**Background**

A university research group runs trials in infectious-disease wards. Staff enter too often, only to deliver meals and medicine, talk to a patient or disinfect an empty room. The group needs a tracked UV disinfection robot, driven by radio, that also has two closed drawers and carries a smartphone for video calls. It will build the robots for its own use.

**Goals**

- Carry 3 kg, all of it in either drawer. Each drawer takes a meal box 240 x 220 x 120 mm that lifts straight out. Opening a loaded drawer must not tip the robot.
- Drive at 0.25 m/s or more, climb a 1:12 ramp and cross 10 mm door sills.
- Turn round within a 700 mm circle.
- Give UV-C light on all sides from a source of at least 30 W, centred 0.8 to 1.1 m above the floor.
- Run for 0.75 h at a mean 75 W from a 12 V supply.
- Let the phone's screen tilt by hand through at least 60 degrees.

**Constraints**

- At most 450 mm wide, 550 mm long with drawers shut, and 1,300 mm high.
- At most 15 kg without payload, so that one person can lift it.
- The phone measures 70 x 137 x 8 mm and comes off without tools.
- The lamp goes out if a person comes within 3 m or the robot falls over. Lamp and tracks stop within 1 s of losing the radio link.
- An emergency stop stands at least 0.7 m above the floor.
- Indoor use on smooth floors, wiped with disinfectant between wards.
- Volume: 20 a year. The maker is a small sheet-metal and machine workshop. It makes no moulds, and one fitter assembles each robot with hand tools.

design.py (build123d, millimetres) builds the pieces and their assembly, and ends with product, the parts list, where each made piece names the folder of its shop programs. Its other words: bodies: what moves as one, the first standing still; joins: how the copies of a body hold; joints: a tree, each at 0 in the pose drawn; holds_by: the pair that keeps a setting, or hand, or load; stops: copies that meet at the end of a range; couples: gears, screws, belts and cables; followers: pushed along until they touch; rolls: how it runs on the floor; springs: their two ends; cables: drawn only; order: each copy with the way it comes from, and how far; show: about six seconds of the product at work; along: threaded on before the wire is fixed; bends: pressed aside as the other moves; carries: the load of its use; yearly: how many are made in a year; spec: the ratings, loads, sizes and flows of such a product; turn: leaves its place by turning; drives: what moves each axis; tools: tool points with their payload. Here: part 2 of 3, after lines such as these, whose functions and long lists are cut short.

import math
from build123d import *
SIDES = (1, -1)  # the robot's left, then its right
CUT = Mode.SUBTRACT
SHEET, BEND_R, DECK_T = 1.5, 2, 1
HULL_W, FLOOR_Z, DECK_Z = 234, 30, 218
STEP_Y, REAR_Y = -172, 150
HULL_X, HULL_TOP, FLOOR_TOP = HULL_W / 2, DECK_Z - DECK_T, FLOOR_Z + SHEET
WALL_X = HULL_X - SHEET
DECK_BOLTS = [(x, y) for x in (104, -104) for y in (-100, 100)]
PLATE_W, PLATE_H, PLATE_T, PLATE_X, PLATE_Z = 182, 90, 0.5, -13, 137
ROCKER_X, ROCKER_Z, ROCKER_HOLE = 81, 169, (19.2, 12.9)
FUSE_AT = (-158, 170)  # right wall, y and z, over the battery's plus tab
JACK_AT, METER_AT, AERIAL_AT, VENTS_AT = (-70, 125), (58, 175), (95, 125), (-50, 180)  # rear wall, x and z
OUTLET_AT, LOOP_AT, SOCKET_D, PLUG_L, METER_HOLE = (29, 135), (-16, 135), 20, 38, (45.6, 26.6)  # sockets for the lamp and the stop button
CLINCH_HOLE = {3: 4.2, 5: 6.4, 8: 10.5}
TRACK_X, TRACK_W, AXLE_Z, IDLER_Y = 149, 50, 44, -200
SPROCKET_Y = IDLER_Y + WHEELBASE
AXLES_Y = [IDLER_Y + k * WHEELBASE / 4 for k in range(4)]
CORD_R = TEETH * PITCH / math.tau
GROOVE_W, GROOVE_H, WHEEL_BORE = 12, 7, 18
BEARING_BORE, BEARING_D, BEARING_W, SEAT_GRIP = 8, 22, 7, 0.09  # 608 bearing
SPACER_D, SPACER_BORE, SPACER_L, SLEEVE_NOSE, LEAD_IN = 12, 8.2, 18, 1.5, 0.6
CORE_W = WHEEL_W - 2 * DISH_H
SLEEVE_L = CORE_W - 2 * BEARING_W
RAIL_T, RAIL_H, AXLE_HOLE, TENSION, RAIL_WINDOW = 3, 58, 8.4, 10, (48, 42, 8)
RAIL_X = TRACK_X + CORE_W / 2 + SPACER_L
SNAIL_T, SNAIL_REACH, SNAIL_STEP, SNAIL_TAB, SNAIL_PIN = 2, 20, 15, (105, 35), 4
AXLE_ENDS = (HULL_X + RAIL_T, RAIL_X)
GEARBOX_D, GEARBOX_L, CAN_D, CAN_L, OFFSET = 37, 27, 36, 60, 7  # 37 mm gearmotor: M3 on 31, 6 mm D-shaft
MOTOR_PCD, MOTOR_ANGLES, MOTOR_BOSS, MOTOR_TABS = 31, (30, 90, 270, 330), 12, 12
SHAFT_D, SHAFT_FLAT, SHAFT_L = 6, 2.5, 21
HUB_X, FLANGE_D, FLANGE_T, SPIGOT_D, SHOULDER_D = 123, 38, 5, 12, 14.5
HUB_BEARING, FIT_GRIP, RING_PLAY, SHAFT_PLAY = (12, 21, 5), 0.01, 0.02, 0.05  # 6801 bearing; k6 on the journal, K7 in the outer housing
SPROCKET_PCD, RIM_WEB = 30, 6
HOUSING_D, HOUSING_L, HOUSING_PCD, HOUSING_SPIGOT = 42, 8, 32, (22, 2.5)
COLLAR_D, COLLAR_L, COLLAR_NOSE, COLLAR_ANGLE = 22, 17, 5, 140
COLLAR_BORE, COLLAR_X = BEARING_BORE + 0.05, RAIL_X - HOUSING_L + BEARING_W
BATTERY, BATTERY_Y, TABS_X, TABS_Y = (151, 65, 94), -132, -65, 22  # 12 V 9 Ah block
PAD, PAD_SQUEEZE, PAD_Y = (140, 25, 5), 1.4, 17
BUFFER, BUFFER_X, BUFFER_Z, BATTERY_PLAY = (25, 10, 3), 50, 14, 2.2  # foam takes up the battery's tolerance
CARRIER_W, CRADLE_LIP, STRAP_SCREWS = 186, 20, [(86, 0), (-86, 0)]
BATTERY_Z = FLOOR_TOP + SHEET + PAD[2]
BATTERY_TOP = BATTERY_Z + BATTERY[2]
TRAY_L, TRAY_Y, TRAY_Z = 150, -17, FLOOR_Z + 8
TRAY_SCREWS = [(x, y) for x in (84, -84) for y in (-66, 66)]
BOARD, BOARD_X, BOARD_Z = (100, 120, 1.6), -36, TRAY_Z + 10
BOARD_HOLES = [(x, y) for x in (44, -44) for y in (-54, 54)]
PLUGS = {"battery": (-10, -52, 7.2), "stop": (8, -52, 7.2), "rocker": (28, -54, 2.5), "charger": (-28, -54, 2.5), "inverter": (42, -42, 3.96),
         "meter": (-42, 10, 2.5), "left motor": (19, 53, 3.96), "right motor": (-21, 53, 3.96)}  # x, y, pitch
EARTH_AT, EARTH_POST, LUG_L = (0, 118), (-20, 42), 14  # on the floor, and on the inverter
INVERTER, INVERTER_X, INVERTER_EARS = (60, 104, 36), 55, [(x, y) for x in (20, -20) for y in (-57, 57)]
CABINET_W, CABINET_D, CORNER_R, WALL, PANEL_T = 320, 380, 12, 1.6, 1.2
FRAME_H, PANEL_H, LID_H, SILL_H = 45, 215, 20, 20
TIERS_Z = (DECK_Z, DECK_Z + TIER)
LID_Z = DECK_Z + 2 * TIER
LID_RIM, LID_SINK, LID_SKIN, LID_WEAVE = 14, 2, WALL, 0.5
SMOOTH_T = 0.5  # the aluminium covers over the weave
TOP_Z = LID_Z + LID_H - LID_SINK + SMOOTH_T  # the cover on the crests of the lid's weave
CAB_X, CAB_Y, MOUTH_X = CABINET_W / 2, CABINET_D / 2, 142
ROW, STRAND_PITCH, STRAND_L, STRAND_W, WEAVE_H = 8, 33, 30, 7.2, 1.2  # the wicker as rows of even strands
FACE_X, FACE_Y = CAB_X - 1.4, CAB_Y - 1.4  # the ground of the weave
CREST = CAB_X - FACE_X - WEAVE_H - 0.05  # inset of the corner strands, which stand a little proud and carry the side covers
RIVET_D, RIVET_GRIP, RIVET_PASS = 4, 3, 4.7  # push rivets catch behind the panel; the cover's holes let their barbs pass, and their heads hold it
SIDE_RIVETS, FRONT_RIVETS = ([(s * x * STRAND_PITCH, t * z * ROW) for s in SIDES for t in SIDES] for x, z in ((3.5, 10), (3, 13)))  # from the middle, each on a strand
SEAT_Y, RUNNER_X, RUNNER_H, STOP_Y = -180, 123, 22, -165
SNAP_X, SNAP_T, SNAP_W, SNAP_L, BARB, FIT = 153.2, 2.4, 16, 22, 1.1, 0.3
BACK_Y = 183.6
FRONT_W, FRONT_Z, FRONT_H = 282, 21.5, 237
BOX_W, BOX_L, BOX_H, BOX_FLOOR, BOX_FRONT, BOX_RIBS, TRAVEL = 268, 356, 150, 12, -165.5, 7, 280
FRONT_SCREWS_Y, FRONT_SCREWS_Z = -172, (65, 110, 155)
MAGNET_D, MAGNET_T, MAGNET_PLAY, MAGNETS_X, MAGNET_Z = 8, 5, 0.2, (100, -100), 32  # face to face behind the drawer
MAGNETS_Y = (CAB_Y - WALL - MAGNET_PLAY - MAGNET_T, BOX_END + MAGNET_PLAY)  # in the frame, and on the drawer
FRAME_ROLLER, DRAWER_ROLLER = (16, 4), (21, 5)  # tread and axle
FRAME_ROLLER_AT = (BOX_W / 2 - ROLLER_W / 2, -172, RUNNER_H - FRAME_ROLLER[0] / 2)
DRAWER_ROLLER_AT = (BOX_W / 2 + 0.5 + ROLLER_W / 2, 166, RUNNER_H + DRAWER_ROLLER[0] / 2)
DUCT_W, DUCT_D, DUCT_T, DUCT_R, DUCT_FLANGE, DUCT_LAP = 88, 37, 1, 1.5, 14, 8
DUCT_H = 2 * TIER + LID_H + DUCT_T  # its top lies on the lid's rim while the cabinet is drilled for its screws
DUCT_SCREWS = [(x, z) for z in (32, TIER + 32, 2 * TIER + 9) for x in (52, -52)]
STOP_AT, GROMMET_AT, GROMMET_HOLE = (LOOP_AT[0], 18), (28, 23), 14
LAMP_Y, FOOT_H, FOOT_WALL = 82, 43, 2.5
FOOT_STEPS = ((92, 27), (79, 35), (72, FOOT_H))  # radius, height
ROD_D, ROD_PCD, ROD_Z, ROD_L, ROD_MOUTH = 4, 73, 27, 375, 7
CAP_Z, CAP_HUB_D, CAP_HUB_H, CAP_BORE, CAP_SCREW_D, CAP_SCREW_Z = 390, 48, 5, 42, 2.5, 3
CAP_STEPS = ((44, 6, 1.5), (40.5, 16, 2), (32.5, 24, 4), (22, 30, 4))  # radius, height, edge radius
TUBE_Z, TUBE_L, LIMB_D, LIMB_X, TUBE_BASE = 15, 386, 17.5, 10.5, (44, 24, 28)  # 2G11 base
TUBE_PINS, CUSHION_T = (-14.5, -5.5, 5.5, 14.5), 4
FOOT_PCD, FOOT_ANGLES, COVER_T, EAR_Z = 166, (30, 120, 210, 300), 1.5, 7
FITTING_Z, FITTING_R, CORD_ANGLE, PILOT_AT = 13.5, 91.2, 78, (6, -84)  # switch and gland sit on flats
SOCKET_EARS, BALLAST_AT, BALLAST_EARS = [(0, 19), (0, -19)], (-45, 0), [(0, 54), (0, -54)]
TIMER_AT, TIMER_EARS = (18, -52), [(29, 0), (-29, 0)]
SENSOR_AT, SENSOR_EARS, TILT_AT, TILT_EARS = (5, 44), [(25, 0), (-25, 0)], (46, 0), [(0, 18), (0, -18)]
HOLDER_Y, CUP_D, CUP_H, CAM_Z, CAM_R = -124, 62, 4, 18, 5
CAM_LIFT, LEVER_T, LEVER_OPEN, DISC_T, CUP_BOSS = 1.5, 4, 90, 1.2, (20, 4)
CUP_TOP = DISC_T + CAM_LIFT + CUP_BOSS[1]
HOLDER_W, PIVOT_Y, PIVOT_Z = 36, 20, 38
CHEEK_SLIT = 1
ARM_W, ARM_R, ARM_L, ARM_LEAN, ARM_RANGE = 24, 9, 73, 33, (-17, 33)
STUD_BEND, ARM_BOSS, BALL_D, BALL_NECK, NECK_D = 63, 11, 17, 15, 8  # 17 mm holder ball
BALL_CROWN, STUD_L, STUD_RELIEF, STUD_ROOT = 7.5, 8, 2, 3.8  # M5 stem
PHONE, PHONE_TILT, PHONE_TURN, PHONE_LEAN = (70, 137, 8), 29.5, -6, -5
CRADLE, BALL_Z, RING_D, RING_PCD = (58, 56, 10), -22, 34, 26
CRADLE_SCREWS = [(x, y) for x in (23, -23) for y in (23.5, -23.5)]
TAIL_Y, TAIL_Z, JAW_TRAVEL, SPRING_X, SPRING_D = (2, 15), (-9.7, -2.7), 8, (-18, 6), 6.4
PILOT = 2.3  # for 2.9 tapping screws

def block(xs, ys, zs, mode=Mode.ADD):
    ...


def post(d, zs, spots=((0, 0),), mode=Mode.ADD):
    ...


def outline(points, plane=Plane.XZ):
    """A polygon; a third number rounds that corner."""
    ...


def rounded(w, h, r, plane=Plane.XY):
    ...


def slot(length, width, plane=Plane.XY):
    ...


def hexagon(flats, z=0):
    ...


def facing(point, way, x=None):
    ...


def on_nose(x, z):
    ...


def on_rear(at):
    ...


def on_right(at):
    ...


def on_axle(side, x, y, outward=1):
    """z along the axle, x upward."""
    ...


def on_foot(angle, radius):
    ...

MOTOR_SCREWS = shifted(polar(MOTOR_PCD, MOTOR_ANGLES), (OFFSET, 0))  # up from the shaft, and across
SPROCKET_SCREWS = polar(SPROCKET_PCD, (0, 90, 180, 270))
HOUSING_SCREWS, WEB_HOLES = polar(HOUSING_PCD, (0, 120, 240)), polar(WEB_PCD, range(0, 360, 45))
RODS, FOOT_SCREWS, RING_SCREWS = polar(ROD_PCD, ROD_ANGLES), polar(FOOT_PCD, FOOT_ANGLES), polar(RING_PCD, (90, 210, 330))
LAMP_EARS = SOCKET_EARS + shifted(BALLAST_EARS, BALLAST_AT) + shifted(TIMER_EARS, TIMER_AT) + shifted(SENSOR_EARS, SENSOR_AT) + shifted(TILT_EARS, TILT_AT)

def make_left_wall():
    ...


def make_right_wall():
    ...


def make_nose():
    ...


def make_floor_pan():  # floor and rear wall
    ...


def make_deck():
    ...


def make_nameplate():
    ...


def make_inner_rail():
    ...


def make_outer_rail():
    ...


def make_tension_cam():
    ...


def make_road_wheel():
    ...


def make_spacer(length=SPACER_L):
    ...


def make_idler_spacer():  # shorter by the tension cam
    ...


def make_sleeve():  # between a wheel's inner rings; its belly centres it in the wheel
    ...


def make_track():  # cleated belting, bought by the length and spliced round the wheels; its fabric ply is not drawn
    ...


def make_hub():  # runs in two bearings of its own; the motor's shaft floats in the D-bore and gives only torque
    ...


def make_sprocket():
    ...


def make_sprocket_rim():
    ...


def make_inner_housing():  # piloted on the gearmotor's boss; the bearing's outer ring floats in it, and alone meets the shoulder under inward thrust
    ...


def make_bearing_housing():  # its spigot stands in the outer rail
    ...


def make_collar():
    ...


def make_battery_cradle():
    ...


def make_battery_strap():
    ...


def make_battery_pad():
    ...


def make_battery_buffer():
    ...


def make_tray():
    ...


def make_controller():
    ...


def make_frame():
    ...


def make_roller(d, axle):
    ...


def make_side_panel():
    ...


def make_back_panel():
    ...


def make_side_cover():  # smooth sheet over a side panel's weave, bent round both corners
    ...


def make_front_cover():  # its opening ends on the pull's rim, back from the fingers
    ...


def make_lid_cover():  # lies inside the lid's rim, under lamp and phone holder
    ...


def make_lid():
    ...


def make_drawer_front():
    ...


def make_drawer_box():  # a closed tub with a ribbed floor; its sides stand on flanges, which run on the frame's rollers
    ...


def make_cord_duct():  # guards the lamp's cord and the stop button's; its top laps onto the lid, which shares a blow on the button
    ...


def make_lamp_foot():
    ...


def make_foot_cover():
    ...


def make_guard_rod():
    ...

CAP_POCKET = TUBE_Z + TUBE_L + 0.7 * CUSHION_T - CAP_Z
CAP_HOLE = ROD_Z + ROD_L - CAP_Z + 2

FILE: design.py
def make_lamp_cap():
    points, low = [(0, CAP_POCKET), (CAP_BORE / 2, CAP_POCKET), (CAP_BORE / 2, -CAP_HUB_H), (CAP_HUB_D / 2, -CAP_HUB_H), (CAP_HUB_D / 2, 0)], 0
    for r, high, edge in CAP_STEPS:
        points += [(r, low), (r, high, edge)]
        low = high
    with BuildPart() as cap:
        revolve(outline([*points, (0, low)]), Axis.Z)
        post(ROD_D + 0.1, (0, CAP_HOLE), RODS, CUT)
        for x, y in RODS[::2]:  # set screws
            with Locations(facing((x, y, CAP_SCREW_Z), (x, y, 0))):
                post(CAP_SCREW_D, (0, 10), mode=CUT)
    return cap.part


def make_tube_cushion():
    with BuildPart() as cushion:
        post(CAP_BORE - 1, (0, CUSHION_T))
    return cushion.part


# Phone holder
def make_holder_base():
    x, fork, stops = HOLDER_W / 2, (ARM_W + FIT) / 2, [Pos(0, PIVOT_Y, PIVOT_Z) * Rot(a - ARM_LEAN, 0, 0) for a in ARM_RANGE]
    side = [(-17, 12), (20, 12), (35, 30, 6), (35, 48, 8), (4, 48, 4), (-17, 40, 5)]
    with BuildPart() as base:
        revolve(outline([(0, CUP_H + 3), (22, CUP_H + 3), (24, CUP_H), (28, CUP_H), (28, 9, 2), (25, 9), (25, CAM_Z - CAM_R, 2), (0, CAM_Z - CAM_R)]), Axis.Z)
        extrude(outline(side, Plane.YZ), x, both=True)
        with Locations(*stops):  # the arm's fork; its ends are the arm's stops
            block((-fork, fork), (-ARM_R, ARM_R), (0, ARM_L), CUT)
        with Locations(Plane.YZ):
            post(2 * (ARM_R + FIT), (-fork, fork), [(PIVOT_Y, PIVOT_Z)], CUT)
            post(5.3, (-x, x), [(PIVOT_Y, PIVOT_Z)], CUT)
            post(5, (-x, x), [(0, CAM_Z)], CUT)  # way in for the cam's pin
        block((-12, 12), (-18, LEVER_T + FIT), (CAM_Z - CAM_R, PIVOT_Z + 10), CUT)  # the lever swings up in this channel
        for s in SIDES:  # a slit frees each cheek, so that the knurled nut draws it onto the arm
            block((s * (fork - CHEEK_SLIT), s * fork), (-CUP_D, CUP_D), (CAM_Z - CAM_R, PIVOT_Z + 10), CUT)
        block((-4.3, 4.3), (-3.3, 3.3), (0, CAM_Z), CUT)
    return base.part


def make_suction_lever():  # its eccentric locks itself, and rests on a flat at dead centre
    r = CAM_R - CAM_LIFT
    with BuildPart() as lever:
        extrude(outline([(r, -CAM_R, r), (r, LEVER_T, r), (-24, LEVER_T, 1.5), (-24, 0, 1.5), (-8, 0), (-4, -CAM_R)], Plane.YZ), 11.6, both=True)
        block((-4.3, 4.3), (-6, CAM_R), (-CAM_R, CAM_R), CUT)
        with Locations((0, -17)), GridLocations(0, 3, 1, 3):  # grip
            block((-9, 9), (-0.6, 0.6), (LEVER_T - 0.6, LEVER_T), CUT)
        with Locations(Plane.YZ):
            post(3.3, (-12, 12), mode=CUT)
    return lever.part


ARM_HEAD = Pos(0, 0, ARM_L) * Rot(STUD_BEND, 0, 0) * Pos(0, 0, ARM_BOSS)


def make_holder_arm():
    with BuildPart() as arm:
        with BuildSketch(Plane.YZ):
            with Locations((0, ARM_L / 2)):
                SlotCenterToCenter(ARM_L, 2 * ARM_R, rotation=90)
            Circle(5.3 / 2, mode=CUT)
        extrude(amount=ARM_W / 2, both=True)
        block((-9, 9), (-ARM_R + 3, ARM_R), (18, ARM_L - 14), CUT)  # hollow from behind
        with Locations(ARM_HEAD):
            post(13, (-ARM_BOSS, 0))
            post(6, (-10, 0), mode=CUT)
    return arm.part


def make_ball_stud():
    root, relief, tip = STUD_ROOT / 2, -BALL_NECK - STUD_RELIEF, -BALL_NECK - STUD_L
    with BuildPart() as stud:
        Sphere(BALL_D / 2)
        split(bisect_by=Plane.XY.offset(BALL_CROWN), keep=Keep.BOTTOM)
        revolve(outline([(0, 0), (NECK_D / 2, 0), (NECK_D / 2, -BALL_NECK), (root, -BALL_NECK), (root, relief), (2.5, relief), (2.5, tip + 0.6), (root, tip), (0, tip)]), Axis.Z)
    return stud.part


def make_ball_socket():
    floor = -CRADLE[2] - 2.5
    with BuildPart() as socket:
        extrude(rounded(*CRADLE[:2], 6, Plane.XY.offset(floor)), 2.5)
        post(RING_D, (BALL_Z + 0.5, floor))
        with Locations((0, 0, BALL_Z)):
            Sphere(BALL_D / 2, mode=CUT)
        post(PILOT, (BALL_Z, -CRADLE[2]), RING_SCREWS, CUT)
        post(3.2, (floor, -CRADLE[2]), CRADLE_SCREWS, CUT)
    return socket.part


def make_ball_ring():
    with BuildPart() as ring:
        revolve(outline([(6, BALL_Z - 0.5), (RING_D / 2, BALL_Z - 0.5), (RING_D / 2, BALL_Z - 6, 1), (8, BALL_Z - 6), (6, BALL_Z - 4)]), Axis.Z)
        with Locations((0, 0, BALL_Z)):
            Sphere(BALL_D / 2, mode=CUT)
        post(3.2, (BALL_Z - 6, BALL_Z), RING_SCREWS, CUT)
    return ring.part


def make_phone_cradle():
    x, end, back = CRADLE[0] / 2, -PHONE[1] / 2, -CRADLE[2]
    middle, roof = sum(TAIL_Y) / 2, TAIL_Z[1] + 0.3
    with BuildPart() as cradle:
        extrude(rounded(*CRADLE[:2], 6), back)
        extrude(outline([(-20, 0), (-20, -5), (end + 6, -5), (end + 2, back), (end - 5, back, 2), (end - 5, PHONE[2] - 1, 2), (end, PHONE[2] - 1), (end, 0)], Plane.YZ), 13, both=True)
        with PolarLocations(0, 2):  # ways for the jaws' tails, each with a stop and a spring seat
            block((-x, x), (TAIL_Y[0] - 0.3, TAIL_Y[1] + 0.3), (back, roof), CUT)
            block((-x, SPRING_X[0] + JAW_TRAVEL), (TAIL_Y[1], TAIL_Y[1] + 3.3), (back, roof), CUT)
            block((SPRING_X[1], SPRING_X[1] + 4), (middle - 3.2, middle + 3.2), (back, roof))
        post(PILOT, (back, -1.5), CRADLE_SCREWS, CUT)
    return cradle.part


def make_jaw():
    x, middle, tip = PHONE[0] / 2, sum(TAIL_Y) / 2, PHONE[2] + 11
    with BuildPart() as jaw:
        extrude(outline([(-21, TAIL_Z[0], 3), (21, TAIL_Z[0], 3), (21, 3, 8), (6, tip, 8), (-6, tip, 8), (-21, 3, 8)], Plane.YZ.offset(x - 2)), 9, dir=(1, 0, 0))
        fillet(jaw.faces().sort_by(Axis.X)[-1].edges(), 2.5)
        block((0, x), (-25, 25), (TAIL_Z[0], PHONE[2] + FIT), CUT)
        block((SPRING_X[0] - 4, x + 1), TAIL_Y, TAIL_Z)  # tail, stop lug and spring window
        block((SPRING_X[0] - 4, SPRING_X[0]), (TAIL_Y[1], TAIL_Y[1] + 3), TAIL_Z)
        block((SPRING_X[0], SPRING_X[1] + 10), (middle - 3.5, middle + 3.5), TAIL_Z, CUT)
    return jaw.part


def make_jaw_spring():
    return make_ring(SPRING_D - 1.4, SPRING_D, SPRING_X[1] - SPRING_X[0])


# Standard parts
def make_ring(bore, d, high, low=0):
    with BuildPart() as ring:
        post(d, (low, high))
        post(bore, (low, high), mode=CUT)
    return ring.part


def make_race(bore, d, sizes=(BEARING_BORE, BEARING_D, BEARING_W)):
    with BuildPart() as race:
        add(make_ring(bore, d, sizes[2]))
        chamfer(race.edges().filter_by(GeomType.CIRCLE).filter_by(lambda e: round(2 * e.radius, 1) in sizes[:2]), 0.3)
    return race.part


def make_pin(d, length):
    with BuildPart() as pin:
        post(d, (0, length))
        chamfer(pin.edges().filter_by(GeomType.CIRCLE), 0.2)
    return pin.part


def make_screw(d, length, head_d, head_h, key, dome=False, point=False):
    r, tip, top = d / 2, (0.8 if point else 0.12) * d, head_d * (0.22 if dome else 0.45)
    shoulder = head_h * (0.25 if dome else 0.9)
    with BuildPart() as screw:
        revolve(outline([(0, -length), (0.3 if point else r - tip, -length), (r, tip - length), (r, 0), (head_d / 2, 0), (head_d / 2, shoulder),
                         *([(head_d * 0.4, head_h * 0.7)] if dome else []), (top + 0.3 * dome, head_h), (0, head_h)]), Axis.Z)
        extrude(hexagon(key, head_h), -0.55 * head_h, mode=CUT)
    return screw.part


def make_cap_screw(d, length):  # ISO 4762
    return make_screw(d, length, {4: 7, 5: 8.5, 8: 13}[d], d, {4: 3, 5: 4, 8: 6}[d])


def make_button_screw(d, length):  # ISO 7380
    return make_screw(d, length, 1.9 * d, 0.55 * d, {3: 2, 4: 2.5, 5: 3}[d], dome=True)


def make_tapping_screw(length):
    return make_screw(2.9, length, 5.5, 2.4, 2, dome=True, point=True)


def make_set_screw(d, length):  # ISO 4026
    with BuildPart() as screw:
        post(d, (-length, 0))
        chamfer(screw.edges().sort_by(Axis.Z)[0], 0.12 * d)
        extrude(hexagon(d / 2), -1.9, mode=CUT)
    return screw.part


def make_nut(d, flats, high, collar=0):
    with BuildPart() as nut:
        extrude(hexagon(flats), high)
        if collar:
            post(0.9 * flats, (high, collar))
        post(d, (0, max(high, collar)), mode=CUT)
    return nut.part


def make_stepped(steps, bore=0):
    """A round bought part: (diameter, from, to) for each step."""
    with BuildPart() as part:
        for d, *zs in steps:
            post(d, zs)
        if bore:
            post(bore, (-100, 100), mode=CUT)
    return part.part


def make_gland():
    with BuildPart() as gland:
        revolve(outline([(0, -8), (6, -8), (6, 5.5), (8.35, 5.5), (8.35, 16), (6, 22), (0, 22)]), Axis.Z)
        extrude(hexagon(15), 3.5)
        post(6.2, (-8, 22), mode=CUT)
    return gland.part


# Bought units
def tabs(spots, zs, size=(0.8, 4.8)):
    with Locations(*spots):
        block((-size[0] / 2, size[0] / 2), (-size[1] / 2, size[1] / 2), zs)


def make_rocker():
    with BuildPart() as switch:
        block((-9.5, 9.5), (-6.35, 6.35), (-11, 0))
        block((-10.5, 10.5), (-7.5, 7.5), (0, 2))
        extrude(outline([(-8.3, 2), (8.3, 2), (8.3, 5.1), (0, 3.3), (-8.3, 3)]), 5, both=True)
        tabs([(3.5, 0), (-3.5, 0)], (-17, -11))
    return switch.part


def make_gearmotor():
    with BuildPart() as motor:
        post(GEARBOX_D, (-GEARBOX_L, 0), [(OFFSET, 0)])
        chamfer(motor.edges().filter_by(GeomType.CIRCLE), 0.8)
        post(CAN_D, (-GEARBOX_L - CAN_L, -GEARBOX_L), [(OFFSET, 0)])
        post(13, (-GEARBOX_L - CAN_L - 3, -GEARBOX_L), [(OFFSET, 0)])
        tabs([(OFFSET, s * MOTOR_TABS) for s in SIDES], (-GEARBOX_L - CAN_L - 6, -GEARBOX_L), (4.8, 0.8))
        post(MOTOR_BOSS, (0, 6))
        post(SHAFT_D + 0.04, (-12, 6), mode=CUT)
        post(3, (-5, 0), MOTOR_SCREWS, CUT)
    return motor.part


def make_motor_shaft():
    with BuildPart() as shaft:
        post(SHAFT_D - 0.02, (-12, SHAFT_L))
        block((SHAFT_FLAT, SHAFT_D), (-SHAFT_D, SHAFT_D), (7, SHAFT_L), CUT)
    return shaft.part


def make_battery():
    with BuildPart() as battery:
        extrude(rounded(*BATTERY[:2], 3), BATTERY[2])
        tabs([(TABS_X, s * TABS_Y) for s in SIDES], (BATTERY[2], BATTERY[2] + 6))
    return battery.part


def eared(size, ears, z=0, t=2):
    """The case of a unit, with an ear for each screw."""
    with BuildPart() as unit:
        extrude(rounded(*size[:2], 2, Plane.XY.offset(z)), size[2])
        for x, y in ears:
            block((x - 4, x + 4), (y - 4, y + 4), (z, z + t))
            block((x * 0.7 - 4, x * 0.7 + 4) if y == 0 else (x - 4, x + 4), (y * 0.7 - 4, y * 0.7 + 4) if y == 0 else (0, y), (z, z + t))
        post(3.3, (z, z + t), ears, CUT)
    return unit.part


def make_inverter():
    with BuildPart() as inverter:
        add(eared(INVERTER, INVERTER_EARS))
        with GridLocations(INVERTER[0], 0, 2, 1), Locations(*[(0, 0, z) for z in range(8, 32, 6)]):
            Box(4, INVERTER[1] - 10, 2.5, mode=CUT)
        post(6, (INVERTER[2], INVERTER[2] + 6), [(10, -42), (-10, -42), EARTH_POST])
        extrude(slot(35, 14, Plane((0, 25, INVERTER[2]))), 18)
    return inverter.part


def make_panel_unit(steps, tab_x):
    with BuildPart() as unit:
        add(make_stepped(steps))
        tabs([(s * tab_x, 0) for s in SIDES], (steps[0][1] - 6, steps[0][1]))
    return unit.part


def make_voltmeter():
    with BuildPart() as meter:
        extrude(rounded(48, 29, 1), 2)
        extrude(rounded(METER_HOLE[0] - 0.2, METER_HOLE[1] - 0.2, 1), -18)
        tabs([(s * 3, 0) for s in SIDES], (-24, -18))
        x = METER_HOLE[0] / 2
        extrude(outline([(-x - 0.6, -SHEET - 0.2), (x + 0.6, -SHEET - 0.2), (x - 0.2, -8), (-x + 0.2, -8)]), 4, both=True)
        with GridLocations(2 * x - 4, 0, 2, 1):
            block((-0.8, 0.8), (-5, 5), (-12, 0), CUT)
    return meter.part


def make_charging_socket():
    with BuildPart() as socket:
        add(make_stepped([(6.5, -13, -8), (8, -8, 0), (10, 0, 2)]))
        post(5.7, (-9, 2), mode=CUT)
        post(2.1, (-9, 0))
    return socket.part


def make_plug():
    with BuildPart() as plug:
        revolve(outline([(9, 4), (12, 4), (12, 14), (10, 15), (10, 28), (6, PLUG_L), (0, PLUG_L), (0, 13), (9, 13)]), Axis.Z)
    return plug.part


def make_terminal_boot():
    with BuildPart() as boot:
        extrude(rounded(6, 10, 2), 16)
        block((-0.38, 0.38), (-2.4, 2.4), (0, 6), CUT)
        post(3.2, (6, 16), mode=CUT)
    return boot.part


def make_earth_lug():
    with BuildPart() as lug:
        post(8, (0, 0.8))
        block((0, LUG_L), (-1.5, 1.5), (0, 0.8))
        with Locations(Plane.YZ):
            post(3.6, (6, LUG_L), [(0, 2)])
        post(4.3, (0, 0.8), mode=CUT)
    return lug.part


def make_uv_tube():
    with BuildPart() as tube:
        extrude(rounded(*TUBE_BASE[:2], 10), TUBE_BASE[2])
        post(LIMB_D, (0, TUBE_L), [(s * LIMB_X, 0) for s in SIDES])
        fillet(tube.edges().group_by(Axis.Z)[-1], 3)
        with Locations(Plane.YZ):
            post(9, (-LIMB_X, LIMB_X), [(0, TUBE_L - 12)])
        post(2.4, (-6.5, 0), [(x, 0) for x in TUBE_PINS])
    return tube.part


def make_lamp_socket():
    with BuildPart() as socket:
        add(eared((50, 26, TUBE_Z - EAR_Z), SOCKET_EARS))
        block((-25, 25), (-13, 13), (0, TUBE_Z - EAR_Z + 2))
        post(2.4, (3, TUBE_Z), [(x, 0) for x in TUBE_PINS], CUT)
    return socket.part


def make_mounting_disc():  # keeps the cup's pull off the lid's thin cover; a flush stud holds it to the lid
    return make_ring(4, CUP_D, DISC_T)


def make_suction_cup():  # its middle is drawn up by the cam, over a sealed room
    r, boss = CUP_D / 2, CUP_BOSS[0] / 2
    with BuildPart() as cup:
        revolve(outline([(0, DISC_T + CAM_LIFT), (boss, DISC_T + CAM_LIFT), (23, DISC_T), (r, DISC_T), (r, DISC_T + 1), (28, CUP_H), (22, CUP_H), (boss, CUP_TOP), (0, CUP_TOP)]), Axis.Z)
    return cup.part


def make_suction_stem():  # its foot is moulded into the cup
    with BuildPart() as stem:
        block((-4, 4), (-3, 3), (CUP_TOP, CAM_Z + 3.5))
        with Locations(Plane.YZ):
            post(2.92, (-4, 4), [(0, CAM_Z)], CUT)
    return stem.part


def make_phone():
    glass = lambda y: Plane((0, y, PHONE[2]))
    with BuildPart() as phone:
        extrude(rounded(*PHONE[:2], 10), PHONE[2])
        fillet(phone.edges().group_by(Axis.Z)[0], 3)
        fillet(phone.edges().group_by(Axis.Z)[-1], 1)
        extrude(rounded(63, 111, 0.5, glass(0)), -0.3, mode=CUT)
        extrude(slot(18, 6, glass(-62)), -0.4, mode=CUT)
        extrude(slot(16, 2, glass(63)), -0.4, mode=CUT)
        post(3, (PHONE[2] - 0.4, PHONE[2]), [(22, 63)], CUT)
    return phone.part


# Places
FLIP = Rot(180, 0, 0)
LAMP, HOLDER = Pos(0, LAMP_Y, TOP_Z), Pos(0, HOLDER_Y, TOP_Z)
ARM = HOLDER * Pos(0, PIVOT_Y, PIVOT_Z) * Rot(-ARM_LEAN, 0, 0)
BALL = ARM * ARM_HEAD * Pos(0, 0, BALL_NECK)
HEAD = Pos(BALL.position) * Rot(0, 0, PHONE_TURN) * Rot(PHONE_TILT, 0, 0) * Rot(0, 0, -PHONE_LEAN) * Pos(0, 0, -BALL_Z)
JAWS = [HEAD, HEAD * Rot(0, 0, 180)]
WHEELS = [(s, y) for s in SIDES for y in AXLES_Y]
ROAD_AXLES = [(s, y) for s, y in WHEELS if y != IDLER_Y]
MOTORS = [on_axle(s, WALL_X, SPROCKET_Y) for s in SIDES]
BEARINGS = [on_axle(s, x, y) for s, y in WHEELS for x in (TRACK_X - CORE_W / 2, TRACK_X + SLEEVE_L / 2)] + [on_axle(s, RAIL_X - HOUSING_L, SPROCKET_Y) for s in SIDES]
COLLARS = [on_axle(s, COLLAR_X, SPROCKET_Y) * Rot(0, 0, s * COLLAR_ANGLE) for s in SIDES]
NUT_SEATS = [on_axle(s, HULL_X, IDLER_Y, -1) for s in SIDES]
IDLER_ENDS = [(s, x, inward) for s in SIDES for x, inward in zip(AXLE_ENDS, (1, -1))]  # side, the rail's face, and the way to the wheel
FRAME_ROLLERS, DRAWER_ROLLERS = ([facing((s * x, y, tier + z), (1, 0, 0)) for tier in TIERS_Z for s in SIDES] for x, y, z in (FRAME_ROLLER_AT, DRAWER_ROLLER_AT))
DUCT, FUSE = Pos(0, CAB_Y, DECK_Z), on_right(FUSE_AT).location
STOP = DUCT * Pos(*STOP_AT, DUCT_H)
DUCT_SEATS = [DUCT * facing((x, 0, z), (0, 1, 0)) for x, z in DUCT_SCREWS]
SOCKETS = [on_rear(at).location for at in (OUTLET_AT, LOOP_AT)]
TRAY, ROCKER = Pos(0, TRAY_Y, TRAY_Z), on_nose(ROCKER_X, ROCKER_Z).location * Rot(0, 0, 90)
INSIDE, UNDER_LID = Pos(0, 0, -SHEET) * FLIP, Pos(0, 0, -SMOOTH_T - LID_WEAVE - LID_SKIN) * FLIP
LAMP_SWITCH, LAMP_GLAND = (LAMP * on_foot(a, FITTING_R).location for a in (0, CORD_ANGLE))

if __name__ == "__main__":
    inner_rail, outer_rail, track, tension_cam = make_inner_rail(), make_outer_rail(), make_track(), make_tension_cam()
    wheel, spacer, idler_spacer, sleeve = make_road_wheel(), make_spacer(), make_idler_spacer(), make_sleeve()
    hub, sprocket, rim, collar = make_hub(), make_sprocket(), make_sprocket_rim(), make_collar()
    inner_housing, housing = make_inner_housing(), make_bearing_housing()
    frame, side_panel, back_panel, drawer_front, drawer_box = make_frame(), make_side_panel(), make_back_panel(), make_drawer_front(), make_drawer_box()
    frame_roller, drawer_roller = make_roller(*FRAME_ROLLER), make_roller(*DRAWER_ROLLER)
    side_cover, front_cover = make_side_cover(), make_front_cover()
    cover_rivet = make_stepped([(8, 0, 1.2), (RIVET_D, -RIVET_GRIP, 0), (RIVET_D + 0.6, -RIVET_GRIP - 1, -RIVET_GRIP), (RIVET_D - 0.6, -RIVET_GRIP - 3, -RIVET_GRIP - 1)])
    pad, buffer, rod, jaw, spring = make_battery_pad(), make_battery_buffer(), make_guard_rod(), make_jaw(), make_jaw_spring()
    motor, shaft, rocker, boot, plug = make_gearmotor(), make_motor_shaft(), make_rocker(), make_terminal_boot(), make_plug()
    socket, socket_nut = make_panel_unit([(SOCKET_D, -14, 0), (27, 0, 3), (18, 3, 13)], 4), make_nut(SOCKET_D, 24, 4)
    inner_ring, outer_ring = make_race(BEARING_BORE, 12.5), make_race(12.6, BEARING_D)
    hub_inner_ring, hub_outer_ring = make_race(HUB_BEARING[0], 14.9, HUB_BEARING), make_race(15, HUB_BEARING[1], HUB_BEARING)
    m3x6, m3x8, m3x16, m4x6, m4x10, m4x12, m5x10 = (make_button_screw(*size) for size in ((3, 6), (3, 8), (3, 16), (4, 6), (4, 10), (4, 12), (5, 10)))
    m4x30, m5x20, m8x80 = (make_cap_screw(*size) for size in ((4, 30), (5, 20), (8, 80)))
    cap_set, tapping, long_tapping = make_set_screw(CAP_SCREW_D, 5), make_tapping_screw(9.5), make_tapping_screw(16)
    lock_m4, lock_m8, magnet, insert_m4 = make_nut(4, 7, 3.2, 5), make_nut(8, 13, 6.8, 9.2), make_pin(MAGNET_D, MAGNET_T), make_ring(4, 5, 0, -8)
    washer_m4, washer_m8, wide_washer = make_ring(4.3, 9, 0.8), make_ring(8.4, 16, 1.6), make_ring(5.3, 15, 1.2)
    clinch_m3, clinch_m5 = make_stepped([(4.2, -0.9, 0), (6.3, 0, 1.5)], 3), make_stepped([(6.4, -0.9, 0), (8.7, 0, 2)], 5)
    clinch_m8, cam_stud = make_stepped([(CLINCH_HOLE[8], -1.4, 0), (12.7, 0, 5.5)], 8), make_stepped([(SNAIL_PIN, 0, 6)])
    standoff_m3, standoff_m4, stud = make_ring(3, 4.2, 10), make_ring(4, 7.1, 8), make_stepped([(4, 0, 12)])
    rail_at = lambda s, x: Plane.YZ.offset(s * (x + RAIL_T / 2) - RAIL_T / 2).location * Pos(0, AXLE_Z)
    assembly = Compound(children=[
        Location() * make_floor_pan(),  # Floor pan-1
        Location() * make_left_wall(),  # Left wall-1
        Location() * make_right_wall(),  # Right wall-1
        Location() * make_nose(),  # Nose-1
        Pos(0, 0, HULL_TOP) * make_deck(),  # Deck-1
        on_nose(PLATE_X, PLATE_Z).location * make_nameplate(),  # Nameplate-1
        *[Pos(x, y, HULL_TOP - SHEET) * FLIP * clinch_m5 for x, y in DECK_BOLTS],  # Clinch nut M5
        *[on_axle(s, WALL_X, y, -1) * clinch_m8 for s, y in ROAD_AXLES],  # Clinch nut M8
        *[Pos(x, TRAY_Y + y, FLOOR_Z) * standoff_m4 for x, y in TRAY_SCREWS],  # Tray standoff
        *[Pos(x, BATTERY_Y, FLOOR_Z) * FLIP * m4x12 for x, _ in STRAP_SCREWS],  # Battery screw
        Pos(*EARTH_AT, FLOOR_Z) * stud,  # Earth stud-1
        Pos(*EARTH_AT, FLOOR_TOP) * make_earth_lug(),  # Earth lug-1
        Pos(*EARTH_AT, FLOOR_TOP + 0.8) * lock_m4,  # Earth nut-1
        *[rail_at(s, HULL_X) * inner_rail for s in SIDES],  # Inner rail
        *[rail_at(s, RAIL_X) * outer_rail for s in SIDES],  # Outer rail
        *[Pos(s * TRACK_X, IDLER_Y, AXLE_Z) * track for s in SIDES],  # Track
        *[on_axle(s, TRACK_X, y) * wheel for s, y in WHEELS],  # Road wheel
        *[place * inner_ring for place in BEARINGS],  # Bearing inner ring
        *[place * outer_ring for place in BEARINGS],  # Bearing outer ring
        *[on_axle(s, TRACK_X, y) * sleeve for s, y in WHEELS],  # Sleeve
        *[on_axle(s, x, y) * spacer for x in (AXLE_ENDS[0], RAIL_X - SPACER_L) for s, y in ROAD_AXLES],  # Spacer
        *[on_axle(s, x + inward * SNAIL_T, IDLER_Y, inward) * idler_spacer for s, x, inward in IDLER_ENDS],  # Idler spacer
        *[on_axle(s, RAIL_X + RAIL_T + 1.6, y) * m8x80 for s, y in WHEELS],  # Axle screw
        *[on_axle(s, RAIL_X + RAIL_T, y) * washer_m8 for s, y in WHEELS],  # Axle washer
        *[place * washer_m8 for place in NUT_SEATS],  # Axle washer
        *[place * Pos(0, 0, 1.6) * lock_m8 for place in NUT_SEATS],  # Axle nut
        *[facing((s * (x + inward * SNAIL_T / 2) - SNAIL_T / 2, IDLER_Y, AXLE_Z), (1, 0, 0), (0, 1, 0)) * tension_cam for s, x, inward in IDLER_ENDS],  # Tension cam
        *[on_axle(s, x - inward * RAIL_T, IDLER_Y + SNAIL_REACH, inward) * cam_stud for s, x, inward in IDLER_ENDS],  # Cam stud
        *[place * motor for place in MOTORS],  # Gearmotor
        *[place * shaft for place in MOTORS],  # Gearmotor shaft
        *[place * Pos(0, 0, SHEET + RAIL_T) * inner_housing for place in MOTORS],  # Inner housing
        *[place * Pos(x, y, SHEET + RAIL_T + HOUSING_L) * m3x16 for place in MOTORS for x, y in MOTOR_SCREWS],  # Motor screw
        *[on_axle(s, HUB_X, SPROCKET_Y) * hub for s in SIDES],  # Hub
        *[on_axle(s, HUB_X, SPROCKET_Y) * hub_inner_ring for s in SIDES],  # Hub bearing inner ring
        *[on_axle(s, HUB_X, SPROCKET_Y) * hub_outer_ring for s in SIDES],  # Hub bearing outer ring
        *[on_axle(s, TRACK_X - GROOVE_W / 2, SPROCKET_Y, -1) * sprocket for s in SIDES],  # Sprocket
        *[on_axle(s, TRACK_X + GROOVE_W / 2, SPROCKET_Y) * rim for s in SIDES],  # Sprocket rim
        *[on_axle(s, TRACK_X + GROOVE_W / 2 + RIM_WEB, SPROCKET_Y) * Pos(x, y) * m4x30 for s in SIDES for x, y in SPROCKET_SCREWS],  # Sprocket screw
        *[on_axle(s, RAIL_X - HOUSING_L, SPROCKET_Y) * housing for s in SIDES],  # Bearing housing
        *[on_axle(s, RAIL_X + RAIL_T, SPROCKET_Y) * Pos(x, y) * m3x8 for s in SIDES for x, y in HOUSING_SCREWS],  # Screw M3x8
        *[place * collar for place in COLLARS],  # Collar
        *[place * facing((BEARING_BORE / 2 + 20, 0, COLLAR_NOSE + COLLAR_L / 2), (1, 0, 0)) * m5x20 for place in COLLARS],  # Collar screw
        Pos(0, BATTERY_Y, FLOOR_TOP) * make_battery_cradle(),  # Battery cradle-1
        Pos(0, BATTERY_Y, BATTERY_Z) * make_battery(),  # Battery-1
        *[Pos(TABS_X, BATTERY_Y + s * TABS_Y, BATTERY_TOP) * boot for s in SIDES],  # Terminal boot
        Pos(0, BATTERY_Y, FLOOR_TOP + SHEET) * make_battery_strap(),  # Battery strap-1
        *[Pos(0, BATTERY_Y + y, z) * pad for y, z in ((PAD_Y, BATTERY_Z - PAD[2]), (-PAD_Y, BATTERY_Z - PAD[2]), (0, BATTERY_TOP - PAD_SQUEEZE))],  # Battery pad
        *[facing((x, BATTERY_Y + s * (BATTERY[1] / 2 + BATTERY_PLAY), FLOOR_TOP + BUFFER_Z), (0, -s, 0), (1, 0, 0)) * buffer for s in SIDES for x in (BUFFER_X, -BUFFER_X)],  # Battery buffer
        *[facing((s * (BATTERY[0] / 2 + BATTERY_PLAY), BATTERY_Y, FLOOR_TOP + BUFFER_Z), (-s, 0, 0), (0, 1, 0)) * buffer for s in SIDES],  # Battery buffer
        *[Pos(x, BATTERY_Y, FLOOR_TOP + 2 * SHEET) * lock_m4 for x, _ in STRAP_SCREWS],  # Lock nut M4
        TRAY * make_tray(),  # Tray-1
        *[TRAY * Pos(x, y, SHEET) * m4x6 for x, y in TRAY_SCREWS],  # Tray screw
        *[TRAY * Pos(BOARD_X + x, y) * standoff_m3 for x, y in BOARD_HOLES],  # Board standoff

        *[TRAY * Pos(INVERTER_X + x, y) * FLIP * clinch_m3 for x, y in INVERTER_EARS],  # Clinch nut M3
        Pos(BOARD_X, TRAY_Y, BOARD_Z) * make_controller(),  # Controller-1
        TRAY * Pos(INVERTER_X, 0, SHEET) * make_inverter(),  # Inverter-1
        *[Pos(BOARD_X + x, TRAY_Y + y, BOARD_Z + BOARD[2]) * m3x6 for x, y in BOARD_HOLES],  # Screw M3x6
        *[TRAY * Pos(INVERTER_X + x, y, SHEET + 2) * m3x6 for x, y in INVERTER_EARS],  # Screw M3x6
        ROCKER * rocker,  # Main switch-1
        STOP * make_panel_unit([(22, -32, 0), (28, 0, 4), (16, 4, 14), (36, 14, 24), (28, 24, 27)], 6),  # Stop button-1
        STOP * Pos(0, 0, -DUCT_T) * FLIP * make_nut(22, 25, 4),  # Stop button nut-1
        FUSE * make_panel_unit([(12, -32, 0), (16, 0, 3), (13, 3, 12)], 4),  # Fuse holder-1
        FUSE * INSIDE * make_nut(12, 18, 6),  # Fuse holder nut-1
        on_rear(JACK_AT).location * make_charging_socket(),  # Charging socket-1
        on_rear(JACK_AT).location * INSIDE * make_nut(8, 13, 4),  # Charging socket nut-1
        on_rear(METER_AT).location * make_voltmeter(),  # Voltmeter-1
        on_rear(AERIAL_AT).location * make_stepped([(6.35, -9, 0), (10, 0, 14), (8, 14, 34)]),  # Aerial-1
        on_rear(AERIAL_AT).location * INSIDE * make_nut(6.35, 8, 2),  # Aerial nut-1
        SOCKETS[0] * socket,  # Lamp outlet-1
        SOCKETS[0] * plug,  # Lamp plug-1
        SOCKETS[1] * socket,  # Stop socket-1
        SOCKETS[1] * plug,  # Stop plug-1
        *[place * INSIDE * socket_nut for place in SOCKETS],  # Socket nut
        LAMP_GLAND * make_gland(),  # Cable gland-1
        LAMP_GLAND * Pos(0, 0, -FOOT_WALL) * FLIP * make_nut(12, 18, 6),  # Gland nut-1
        *[Pos(0, 0, z) * frame for z in TIERS_Z],  # Frame
        *[place * frame_roller for place in FRAME_ROLLERS],  # Frame roller
        *[Pos(x, y, DECK_Z + 2 * WALL) * wide_washer for x, y in DECK_BOLTS],  # Frame washer
        *[Pos(x, y, DECK_Z + 2 * WALL + 1.2) * m5x10 for x, y in DECK_BOLTS],  # Frame screw
        *[Pos(0, 0, z + FRAME_H) * Rot(0, 0, turn) * side_panel for z in TIERS_Z for turn in (0, 180)],  # Side panel
        *[facing((0, BACK_Y, z + FRAME_H + (PANEL_H - 0.3) / 2), (0, 1, 0), (1, 0, 0)) * back_panel for z in TIERS_Z],  # Back panel
        *[Pos(0, 0, z + FRAME_H + FIT) * Rot(0, 0, turn) * side_cover for z in TIERS_Z for turn in (0, 180)],  # Side cover
        *[Pos(0, 0, z + FRAME_H) * Rot(0, 0, turn) * facing((CAB_X - CREST + SMOOTH_T, y, PANEL_H / 2 + up), (1, 0, 0)) * cover_rivet for z in TIERS_Z for turn in (0, 180) for y, up in SIDE_RIVETS],  # Cover rivet
        Pos(0, 0, LID_Z) * make_lid(),  # Lid-1
        Pos(0, 0, TOP_Z - SMOOTH_T) * make_lid_cover(),  # Lid cover-1
        DUCT * make_cord_duct(),  # Cord duct-1
        DUCT * Pos(*GROMMET_AT, DUCT_H) * make_stepped([(18, -DUCT_T - 1.5, -DUCT_T), (GROMMET_HOLE, -DUCT_T, 0), (18, 0, 1.5)], 10),  # Grommet-1
        *[place * Pos(0, 0, DUCT_T) * m4x10 for place in DUCT_SEATS],  # Duct screw
        *[place * Pos(0, 0, -WALL) * FLIP * washer_m4 for place in DUCT_SEATS],  # Washer M4
        *[place * Pos(0, 0, -WALL - 0.8) * FLIP * lock_m4 for place in DUCT_SEATS],  # Lock nut M4
        *[Pos(0, 0, z) * drawer_front for z in TIERS_Z],  # Drawer front
        *[facing((0, -FACE_Y - WEAVE_H - 0.1, z + FRONT_Z + FRONT_H / 2), (0, -1, 0), (1, 0, 0)) * front_cover for z in TIERS_Z],  # Front cover
        *[facing((x, -FACE_Y - WEAVE_H - 0.1 - SMOOTH_T, z + FRONT_Z + FRONT_H / 2 + up), (0, -1, 0)) * cover_rivet for z in TIERS_Z for x, up in FRONT_RIVETS],  # Cover rivet
        *[Pos(0, 0, z + RUNNER_H) * drawer_box for z in TIERS_Z],  # Drawer box
        *[place * drawer_roller for place in DRAWER_ROLLERS],  # Drawer roller
        *[facing((s * BOX_W / 2, FRONT_SCREWS_Y, z + up), (s, 0, 0)) * tapping for z in TIERS_Z for s in SIDES for up in FRONT_SCREWS_Z],  # Tapping screw
        *[facing((x, y, z + MAGNET_Z), (0, 1, 0)) * magnet for y in MAGNETS_Y for z in TIERS_Z for x in MAGNETS_X],  # Magnet
        LAMP * make_lamp_foot(),  # Lamp foot-1
        LAMP * make_foot_cover(),  # Foot cover-1
        *[LAMP * Pos(x, y, COVER_T) * FLIP * insert_m4 for x, y in FOOT_SCREWS],  # Insert M4
        *[LAMP * Pos(x, y) * UNDER_LID * washer_m4 for x, y in FOOT_SCREWS],  # Washer M4
        *[LAMP * Pos(x, y) * UNDER_LID * Pos(0, 0, 0.8) * m4x12 for x, y in FOOT_SCREWS],  # Lamp screw
        LAMP * Pos(0, 0, EAR_Z - 2) * make_lamp_socket(),  # Lamp socket-1
        LAMP * Pos(*BALLAST_AT, EAR_Z - 2) * eared((28, 98, 19), BALLAST_EARS),  # Ballast-1
        LAMP * Pos(*TIMER_AT, EAR_Z - 2) * eared((48, 26, 16), TIMER_EARS),  # Timer-1
        LAMP * Pos(*SENSOR_AT, EAR_Z - 2) * eared((40, 22, 16), SENSOR_EARS),  # Presence sensor-1
        LAMP * Pos(*TILT_AT, EAR_Z - 2) * eared((18, 26, 14), TILT_EARS),  # Tip-over switch-1
        *[LAMP * Pos(x, y, EAR_Z - 2) * FLIP * tapping for x, y in LAMP_EARS],  # Tapping screw
        LAMP_SWITCH * rocker,  # Lamp switch-1
        LAMP * Pos(*PILOT_AT, FOOT_STEPS[0][1] - FOOT_WALL - 1) * make_stepped([(1, -4, 0), (5.8, 0, 1), (5, 1, 7), (3.6, 7, 8.6)]),  # Pilot light-1
        LAMP * Pos(0, 0, TUBE_Z) * make_uv_tube(),  # UV lamp tube-1
        *[LAMP * Pos(x, y, ROD_Z) * rod for x, y in RODS],  # Guard rod
        LAMP * Pos(0, 0, CAP_Z) * make_lamp_cap(),  # Lamp cap-1
        LAMP * Pos(0, 0, CAP_Z + CAP_POCKET - CUSHION_T) * make_tube_cushion(),  # Tube cushion-1
        *[LAMP * facing((x, y, CAP_Z + CAP_SCREW_Z), (x, y, 0)) * Pos(0, 0, ROD_D / 2 + 5) * cap_set for x, y in RODS[::2]],  # Cap set screw
        HOLDER * make_mounting_disc(),  # Mounting disc-1
        HOLDER * Pos(0, 0, DISC_T) * FLIP * stud,  # Disc stud-1
        HOLDER * UNDER_LID * washer_m4,  # Disc washer-1
        HOLDER * UNDER_LID * Pos(0, 0, 0.8) * lock_m4,  # Disc nut-1
        HOLDER * make_suction_cup(),  # Suction cup-1
        HOLDER * make_suction_stem(),  # Suction stem-1
        HOLDER * make_holder_base(),  # Holder base-1
        HOLDER * Pos(0, 0, CAM_Z) * make_suction_lever(),  # Suction lever-1
        HOLDER * facing((-10, 0, CAM_Z), (1, 0, 0)) * make_pin(3, 20),  # Cam pin-1
        HOLDER * facing((-HOLDER_W / 2, PIVOT_Y, PIVOT_Z), (-1, 0, 0)) * make_cap_screw(5, 45),  # Pivot screw-1
        HOLDER * facing((HOLDER_W / 2, PIVOT_Y, PIVOT_Z), (1, 0, 0)) * make_stepped([(10, 0, 6.5), (20, 6.5, 11.5)], 5),  # Knurled nut-1
        ARM * make_holder_arm(),  # Holder arm-1
        ARM * ARM_HEAD * make_ring(5, 6, 0, -8),  # Insert M5-1
        BALL * make_ball_stud(),  # Ball stud-1
        HEAD * make_ball_socket(),  # Ball socket-1
        HEAD * make_ball_ring(),  # Ball ring-1
        *[HEAD * Pos(x, y, BALL_Z - 6) * FLIP * long_tapping for x, y in RING_SCREWS],  # Ring screw
        HEAD * make_phone_cradle(),  # Phone cradle-1
        *[HEAD * Pos(x, y, -CRADLE[2] - 2.5) * FLIP * tapping for x, y in CRADLE_SCREWS],  # Tapping screw
        *[place * jaw for place in JAWS],  # Jaw
        *[place * facing((SPRING_X[0], sum(TAIL_Y) / 2, sum(TAIL_Z) / 2), (1, 0, 0)) * spring for place in JAWS],  # Jaw spring
        HEAD * make_phone(),  # Smartphone-1
    ])


def copies(name, first, last=None):
    """Copies 1 to first, or first to last."""
    return [f"{name}-{k}" for k in (range(first, last + 1) if last else range(1, first + 1))]


def made(material, finish, name):
    return {"folder": name.lower().replace(" ", "_"), "material": material, "finish": finish}


def thread(male, d, pitch, start, end):
    return {"male": male, "d": d, "pitch": pitch, "from": list(start), "to": list(end)}


def spot(place, x=0, y=0, z=0):
    return list((place * Pos(x, y, z)).position)


def way(place, x=0, y=0, z=1):
    return list(Vector(spot(place, x, y, z)) - place.position)


def put(names, toward=(0, 0, 1), travel=60):
    return {"put": [names] if isinstance(names, str) else names, "from": list(toward), "travel": travel}


def lower(names, *moves):
    """Down through the hull's open top, and then along these moves, given from its place outward."""
    return {"put": [names] if isinstance(names, str) else names, "path": [*moves, (0, 0, 220)]}


def group(name, steps, toward=(0, 0, 1), travel=60):
    return [{"group": name, "steps": steps}, put("@" + name, toward, travel)]


def lead(d, colour, *points):
    """A cable through these corners, each rounded to four diameters or more."""
    path = [Vector(p) for p in points]
    ways = [(b - a).normalized() for a, b in zip(path, path[1:])]
    through = [(path[0], ways[0])]
    for p, a, b in zip(path[1:], ways, ways[1:]):
        reach = 4 * d * math.tan(math.radians(a.get_angle(b)) / 2)
        through += [(p - a * reach, a), (p + b * reach, b)]
    return {"d": d, "finish": f"{colour} plastic", "through": [["hull", list(p), list(w)] for p, w in through + [(path[-1], ways[-1])]]}


def to_plug(name, pin, height):
    """The last corner of a lead, and its end in the controller's plug."""
    x, y, pitch = PLUGS[name]
    x, y = BOARD_X + x + (pin - 1.5) * pitch, TRAY_Y + y
    return (x, y, height), (x, y, BOARD_Z + BOARD[2])


def from_rear(at, across, depth, run):
    """A lead's end on a unit in the rear wall, and its first corner."""
    return (at[0] + across, REAR_Y - depth, at[1]), (at[0] + across, REAR_Y - run, at[1])


def in_lamp(colour, *points):
    return lead(1.4, colour, *[spot(LAMP, *p) for p in points])


def driven(distance):
    return {"roll": distance, **{f"{hand} sprocket": math.degrees(distance / CORD_R) for hand in HANDS}}


def track_steps(k):
    """Side k: gearmotor and sprocket; then the wheels, threaded on their axles in the outer rail; the belt last."""
    s, n, first, last = SIDES[k], k + 1, 4 * k + 1, 4 * k + 4
    out, inward = (s, 0, 0), (-s, 0, 0)
    bearing = lambda b, name="Bearing": [f"{name} inner ring-{b}", f"{name} outer ring-{b}"]
    wheels = [step for w in range(first, last + 1) for step in
              group(f"wheel {w}", [put(f"Road wheel-{w}"), put(bearing(2 * w - 1), inward), put(f"Sleeve-{w}", out), put(bearing(2 * w), out)], inward, 90)]
    wheel_set = [put(f"Outer rail-{n}"), put(f"Cam stud-{2 * n}", out, 15),
                 *group(f"housing {n}", [put(f"Bearing housing-{n}"), put(bearing(16 + n), inward)], inward), put(copies("Screw M3x8", 3 * k + 1, 3 * k + 3), out),
                 put(copies("Axle washer", first, last), out), put(copies("Axle screw", first, last), out, 100), put(f"Tension cam-{2 * n}", inward, 90),
                 put([f"Idler spacer-{2 * n}", *copies("Spacer", 3 * k + 7, 3 * k + 9)], inward, 90), *wheels,
                 put([f"Idler spacer-{2 * n - 1}", *copies("Spacer", 3 * k + 1, 3 * k + 3)], inward), put(f"Tension cam-{2 * n - 1}", inward)]
    return [lower([f"Gearmotor-{n}", f"Gearmotor shaft-{n}"], (-s * 24, 0, 0), (0, 0, 60), (-s * 30, 0, 0)),
            *group(f"inner rail {n}", [put(f"Inner rail-{n}"), put(f"Cam stud-{2 * n - 1}", inward, 15)], out),
            put(f"Inner housing-{n}", out), put(copies("Motor screw", first, last), out),
            *group(f"hub {n}", [put(f"Hub-{n}"), put(bearing(n, "Hub bearing"), inward), put(f"Sprocket-{n}", out, 90), put(f"Sprocket rim-{n}", out, 90),
                                put(copies("Sprocket screw", first, last), out)], out),
            *group(f"wheel set {n}", wheel_set, out, 110),
            *[{"put": [name], "path": [(-s * 16, 0, 0), (0, 0, -60)]} for name in (f"Axle washer-{8 + n}", f"Axle nut-{n}")],
            put(f"Collar-{n}", out), put(f"Collar screw-{n}", way(COLLARS[k], 1, 0, 0), 20),
            {"put": [f"Track-{n}"], "in_place": "wound"}]  # an open length, laid round the wheels and spliced there with the cams slack


def frame_step(k):
    return put([f"Frame-{k + 1}", *copies("Frame roller", 2 * k + 1, 2 * k + 2)])


def tier_steps(k):
    """Tier k of the cabinet, above its frame."""
    first, last = 2 * k + 1, 2 * k + 2
    return [put(copies("Magnet", first, last), FRONT), put(copies("Side panel", first, last)),
            *[put(names, (s, 0, 0)) for n, s in enumerate(SIDES) for names in (f"Side cover-{first + n}", copies("Cover rivet", 8 * k + 4 * n + 1, 8 * k + 4 * n + 4))], put(f"Back panel-{k + 1}", travel=240)]


def drawer_steps(k):
    """A drawer goes in lifted, until its rollers drop behind the frame's top skin."""
    n, first, last = k + 1, 2 * k + 1, 2 * k + 2
    steps = [put([f"Drawer box-{n}", *copies("Drawer roller", first, last)]), put(f"Drawer front-{n}", FRONT), put(f"Front cover-{n}", FRONT), put(copies("Cover rivet", 4 * k + 17, 4 * k + 20), FRONT),
             put(copies("Tapping screw", 6 * k + 1, 6 * k + 3), (1, 0, 0)), put(copies("Tapping screw", 6 * k + 4, 6 * k + 6), (-1, 0, 0)), put(copies("Magnet", first + 4, last + 4), REAR)]
    return [{"group": f"drawer {n}", "steps": steps}, {"put": [f"@drawer {n}"], "path": [(0, -20, 0), (0, 0, 24), (0, -400, 0)]}]


DOWN, REAR, FRONT, SCREEN, BEHIND = (0, 0, -1), (0, 1, 0), (0, -1, 0), way(HEAD), way(HEAD, z=-1)
HANDS, LEVELS, WALLS = ("left", "right"), ("lower", "upper"), ("Left wall-1", "Right wall-1")
FLOOR_STUDS = [*copies("Tray standoff", 4), "Earth stud-1"]
WHEEL_NAMES = [f"{hand} {name}" for hand in HANDS for name in ("idler", "road wheel 1", "road wheel 2", "road wheel 3")]
ROLLERS = [(f"{level} {hand} {host.lower()} roller", f"{host} roller-{2 * k + n + 1}", k, host, places[2 * k + n])  # joint, copy, tier, what carries it, place
           for host, places in (("Frame", FRAME_ROLLERS), ("Drawer", DRAWER_ROLLERS)) for k, level in enumerate(LEVELS) for n, hand in enumerate(HANDS)]
SHEET_AL, BAR_AL, BLACK_PAINT, BLACK, BROWN, WHITE = "aluminium 5052-H32", "aluminium 6061-T6", "#1d1f21 paint", "#17181a plastic", "#a5683f plastic", "#eceaf0 plastic"
MADE = [
    (SHEET_AL, BLACK_PAINT, ["Floor pan", "Left wall", "Right wall", "Nose", "Deck", "Inner rail", "Outer rail", "Cord duct"]),
    (SHEET_AL, "aluminium", ["Battery cradle", "Battery strap", "Tray", "Mounting disc"]),
    (SHEET_AL, "#eceaf0 paint", ["Side cover", "Front cover", "Lid cover"]),
    (BAR_AL, "black anodised aluminium", ["Spacer", "Idler spacer", "Sleeve", "Inner housing", "Bearing housing", "Collar"]),
    ("steel C45", "blackened steel", ["Hub"]),
    ("aluminium 7075-T6", "aluminium", ["Ball stud"]),
    ("stainless steel 304", "stainless steel", ["Nameplate", "Tension cam"]),
    ("stainless steel 303", "blackened steel", ["Guard rod"]),
    ("spring steel", "steel", ["Jaw spring"]),
    ("foam", "dark grey foam", ["Battery pad", "Battery buffer", "Tube cushion"]),  # the cushion is silicone sponge
    ("FR4", "green plastic", ["Controller"]),
    ("PA6", BLACK, ["Road wheel", "Sprocket", "Sprocket rim", "Lamp cap"]),
    ("ABS V0", BLACK, ["Lamp foot", "Foot cover"]),
    ("PA12", BLACK, ["Holder base", "Suction lever", "Holder arm", "Ball socket", "Ball ring", "Phone cradle", "Jaw"]),  # dyed black after printing
]
# Set screws, and screws that go into tapped metal on the running gear and the ball stud, are set with medium threadlocker; the axles take 10 N m.
STANDARD = {
    "Clinch nut M5": "CLINCH M5", "Clinch nut M3": "CLINCH M3", "Tray standoff": "STANDOFF M4x8", "Board standoff": "STANDOFF M3x10", "Battery screw": "ISO7380 M4x12",
    "Bearing inner ring": "BEARING 608", "Bearing outer ring": "BEARING 608", "Hub bearing inner ring": "BEARING 6801", "Hub bearing outer ring": "BEARING 6801",
    "Axle nut": "ISO7040 M8", "Cam stud": "STUD M4x6", "Motor screw": "ISO7380 M3x16", "Duct screw": "ISO7380 M4x10", "Washer M4": "ISO7089 M4",
    "Screw M3x8": "ISO7380 M3x8", "Screw M3x6": "ISO7380 M3x6", "Sprocket screw": "ISO4762 M4x30", "Lock nut M4": "ISO10511 M4",
    "Tray screw": "ISO7380 M4x6", "Fuse holder nut": "ISO4035 M12x1", "Charging socket": "JACK 5.5x2.1", "Charging socket nut": "ISO4035 M8x1",
    "Gland nut": "ISO4035 M12x1.5", "Frame screw": "ISO7380 M5x10", "Tapping screw": "TAPPING 2.9x9.5", "Ring screw": "TAPPING 2.9x16",
    "Magnet": "MAGNET 8x5", "Insert M4": "INSERT M4x8", "Insert M5": "INSERT M5x8", "Lamp screw": "ISO7380 M4x12", "Cap set screw": "ISO4026 M2.5x5",
    "Earth stud": "STUD M4x12", "Earth nut": "ISO10511 M4", "Disc stud": "STUD M4x12", "Disc washer": "ISO7089 M4", "Disc nut": "ISO10511 M4",
    "Cam pin": "ISO2338 3x20", "Pilot light": "LED 5",
}
STANDARD_BLACK = {"Axle screw": "ISO4762 M8x80", "Axle washer": "ISO7089 M8", "Collar screw": "ISO4762 M5x20", "Pivot screw": "ISO4762 M5x45", "Knurled nut": "DIN466 M5"}
CABINET = [  # piece, the part of the flat-pack that it is or comes fitted to, colour, grams
    ("Frame", "frame with rollers", WHITE, 253), ("Frame roller", "frame with rollers", WHITE, 1), ("Lid", "lid", WHITE, 355),
    ("Side panel", "side", BROWN, 180), ("Back panel", "back", BROWN, 68), ("Drawer front", "drawer front", BROWN, 138),
    ("Drawer box", "drawer with rollers", BROWN, 338), ("Drawer roller", "drawer with rollers", WHITE, 2),
]
SUCTION_CUP = "sticky gel suction cup 62 mm with pull stem"
SOCKET_THREADS = [thread(True, SOCKET_D, 1, (0, 0, 0), (0, 0, -12)), thread(True, 18, 1, (0, 0, 4), (0, 0, 13))]
PLUG_THREADS = [thread(False, 18, 1, (0, 0, 4), (0, 0, 13))]
GEARMOTOR = "DC gear motor 37 mm 12 V 25 W, 90:1, 80 rpm, 2 N m"

pieces = {name: made(material, finish, name) for material, finish, names in MADE for name in names}
pieces |= {name: {"bought": size} for name, size in STANDARD.items()}
pieces |= {name: {"bought": size, "finish": "blackened steel"} for name, size in STANDARD_BLACK.items()}
pieces |= {name: {"bought": f"flat-pack drawer cabinet 320 x 380 with a rattan pattern: {part}", "finish": colour, "material": "PP", "grams": grams} for name, part, colour, grams in CABINET}
pieces |= {
    "Gearmotor": {"bought": GEARMOTOR, "finish": "steel", "material": "steel", "grams": 340,
                  "threads": [thread(False, 3, 0.5, (x, y, 0), (x, y, -5)) for x, y in MOTOR_SCREWS]},
    "Gearmotor shaft": {"bought": GEARMOTOR, "finish": "steel", "material": "steel", "grams": 8},
    "Track": {"bought": "cleated rubber track belting 50 wide, pitch 27, polyester ply, cut to 783 and spliced", "finish": "black rubber", "material": "rubber NR", "grams": 375},
    "Clinch nut M8": {"bought": "self-clinching nut M8 for 1.5 sheet", "finish": "zinc steel", "material": "steel", "grams": 3.5, "threads": [thread(False, 8, 1.25, (0, 0, -1.4), (0, 0, 5.5))]},
    "Terminal boot": {"bought": "insulating boot for a 4.8 push-on tab", "finish": BLACK, "material": "PVC", "grams": 1},
    "Earth lug": {"bought": "ring terminal M4 for 1.5 mm2", "finish": "steel", "material": "copper", "grams": 1},
    "Battery": {"bought": "sealed lead-acid battery 12 V 9 Ah", "finish": "dark grey plastic", "material": "ABS", "grams": 2450},
    "Inverter": {"bought": "inverter 12 V to 230 V 150 W, isolated and fused, with the cord's plug", "finish": "aluminium", "material": "aluminium", "grams": 210},
    "Main switch": {"bought": "SWITCH rocker", "finish": "#d8262c plastic"},
    "Lamp switch": {"bought": "SWITCH rocker", "finish": BLACK},
    "Cable gland": {"bought": "GLAND M12", "finish": BLACK},
    "Stop button": {"bought": "emergency stop switch 22 mm, latching, NC 20 A", "finish": "red plastic", "material": "PA6", "grams": 45, "threads": [thread(True, 22, 1, (0, 0, 0), (0, 0, -14))]},
    "Stop button nut": {"bought": "panel nut M22 x 1", "finish": "steel", "material": "brass", "grams": 5, "threads": [thread(False, 22, 1, (0, 0, 0), (0, 0, 4))]},
    "Fuse holder": {"bought": "panel fuse holder with fuse 6.3 x 32, 15 A", "finish": BLACK, "material": "bakelite", "grams": 12, "threads": [thread(True, 12, 1, (0, 0, 0), (0, 0, -12))]},
    "Voltmeter": {"bought": "panel voltmeter 48 x 29, 12 V 0.2 W", "finish": BLACK, "material": "ABS", "grams": 18},
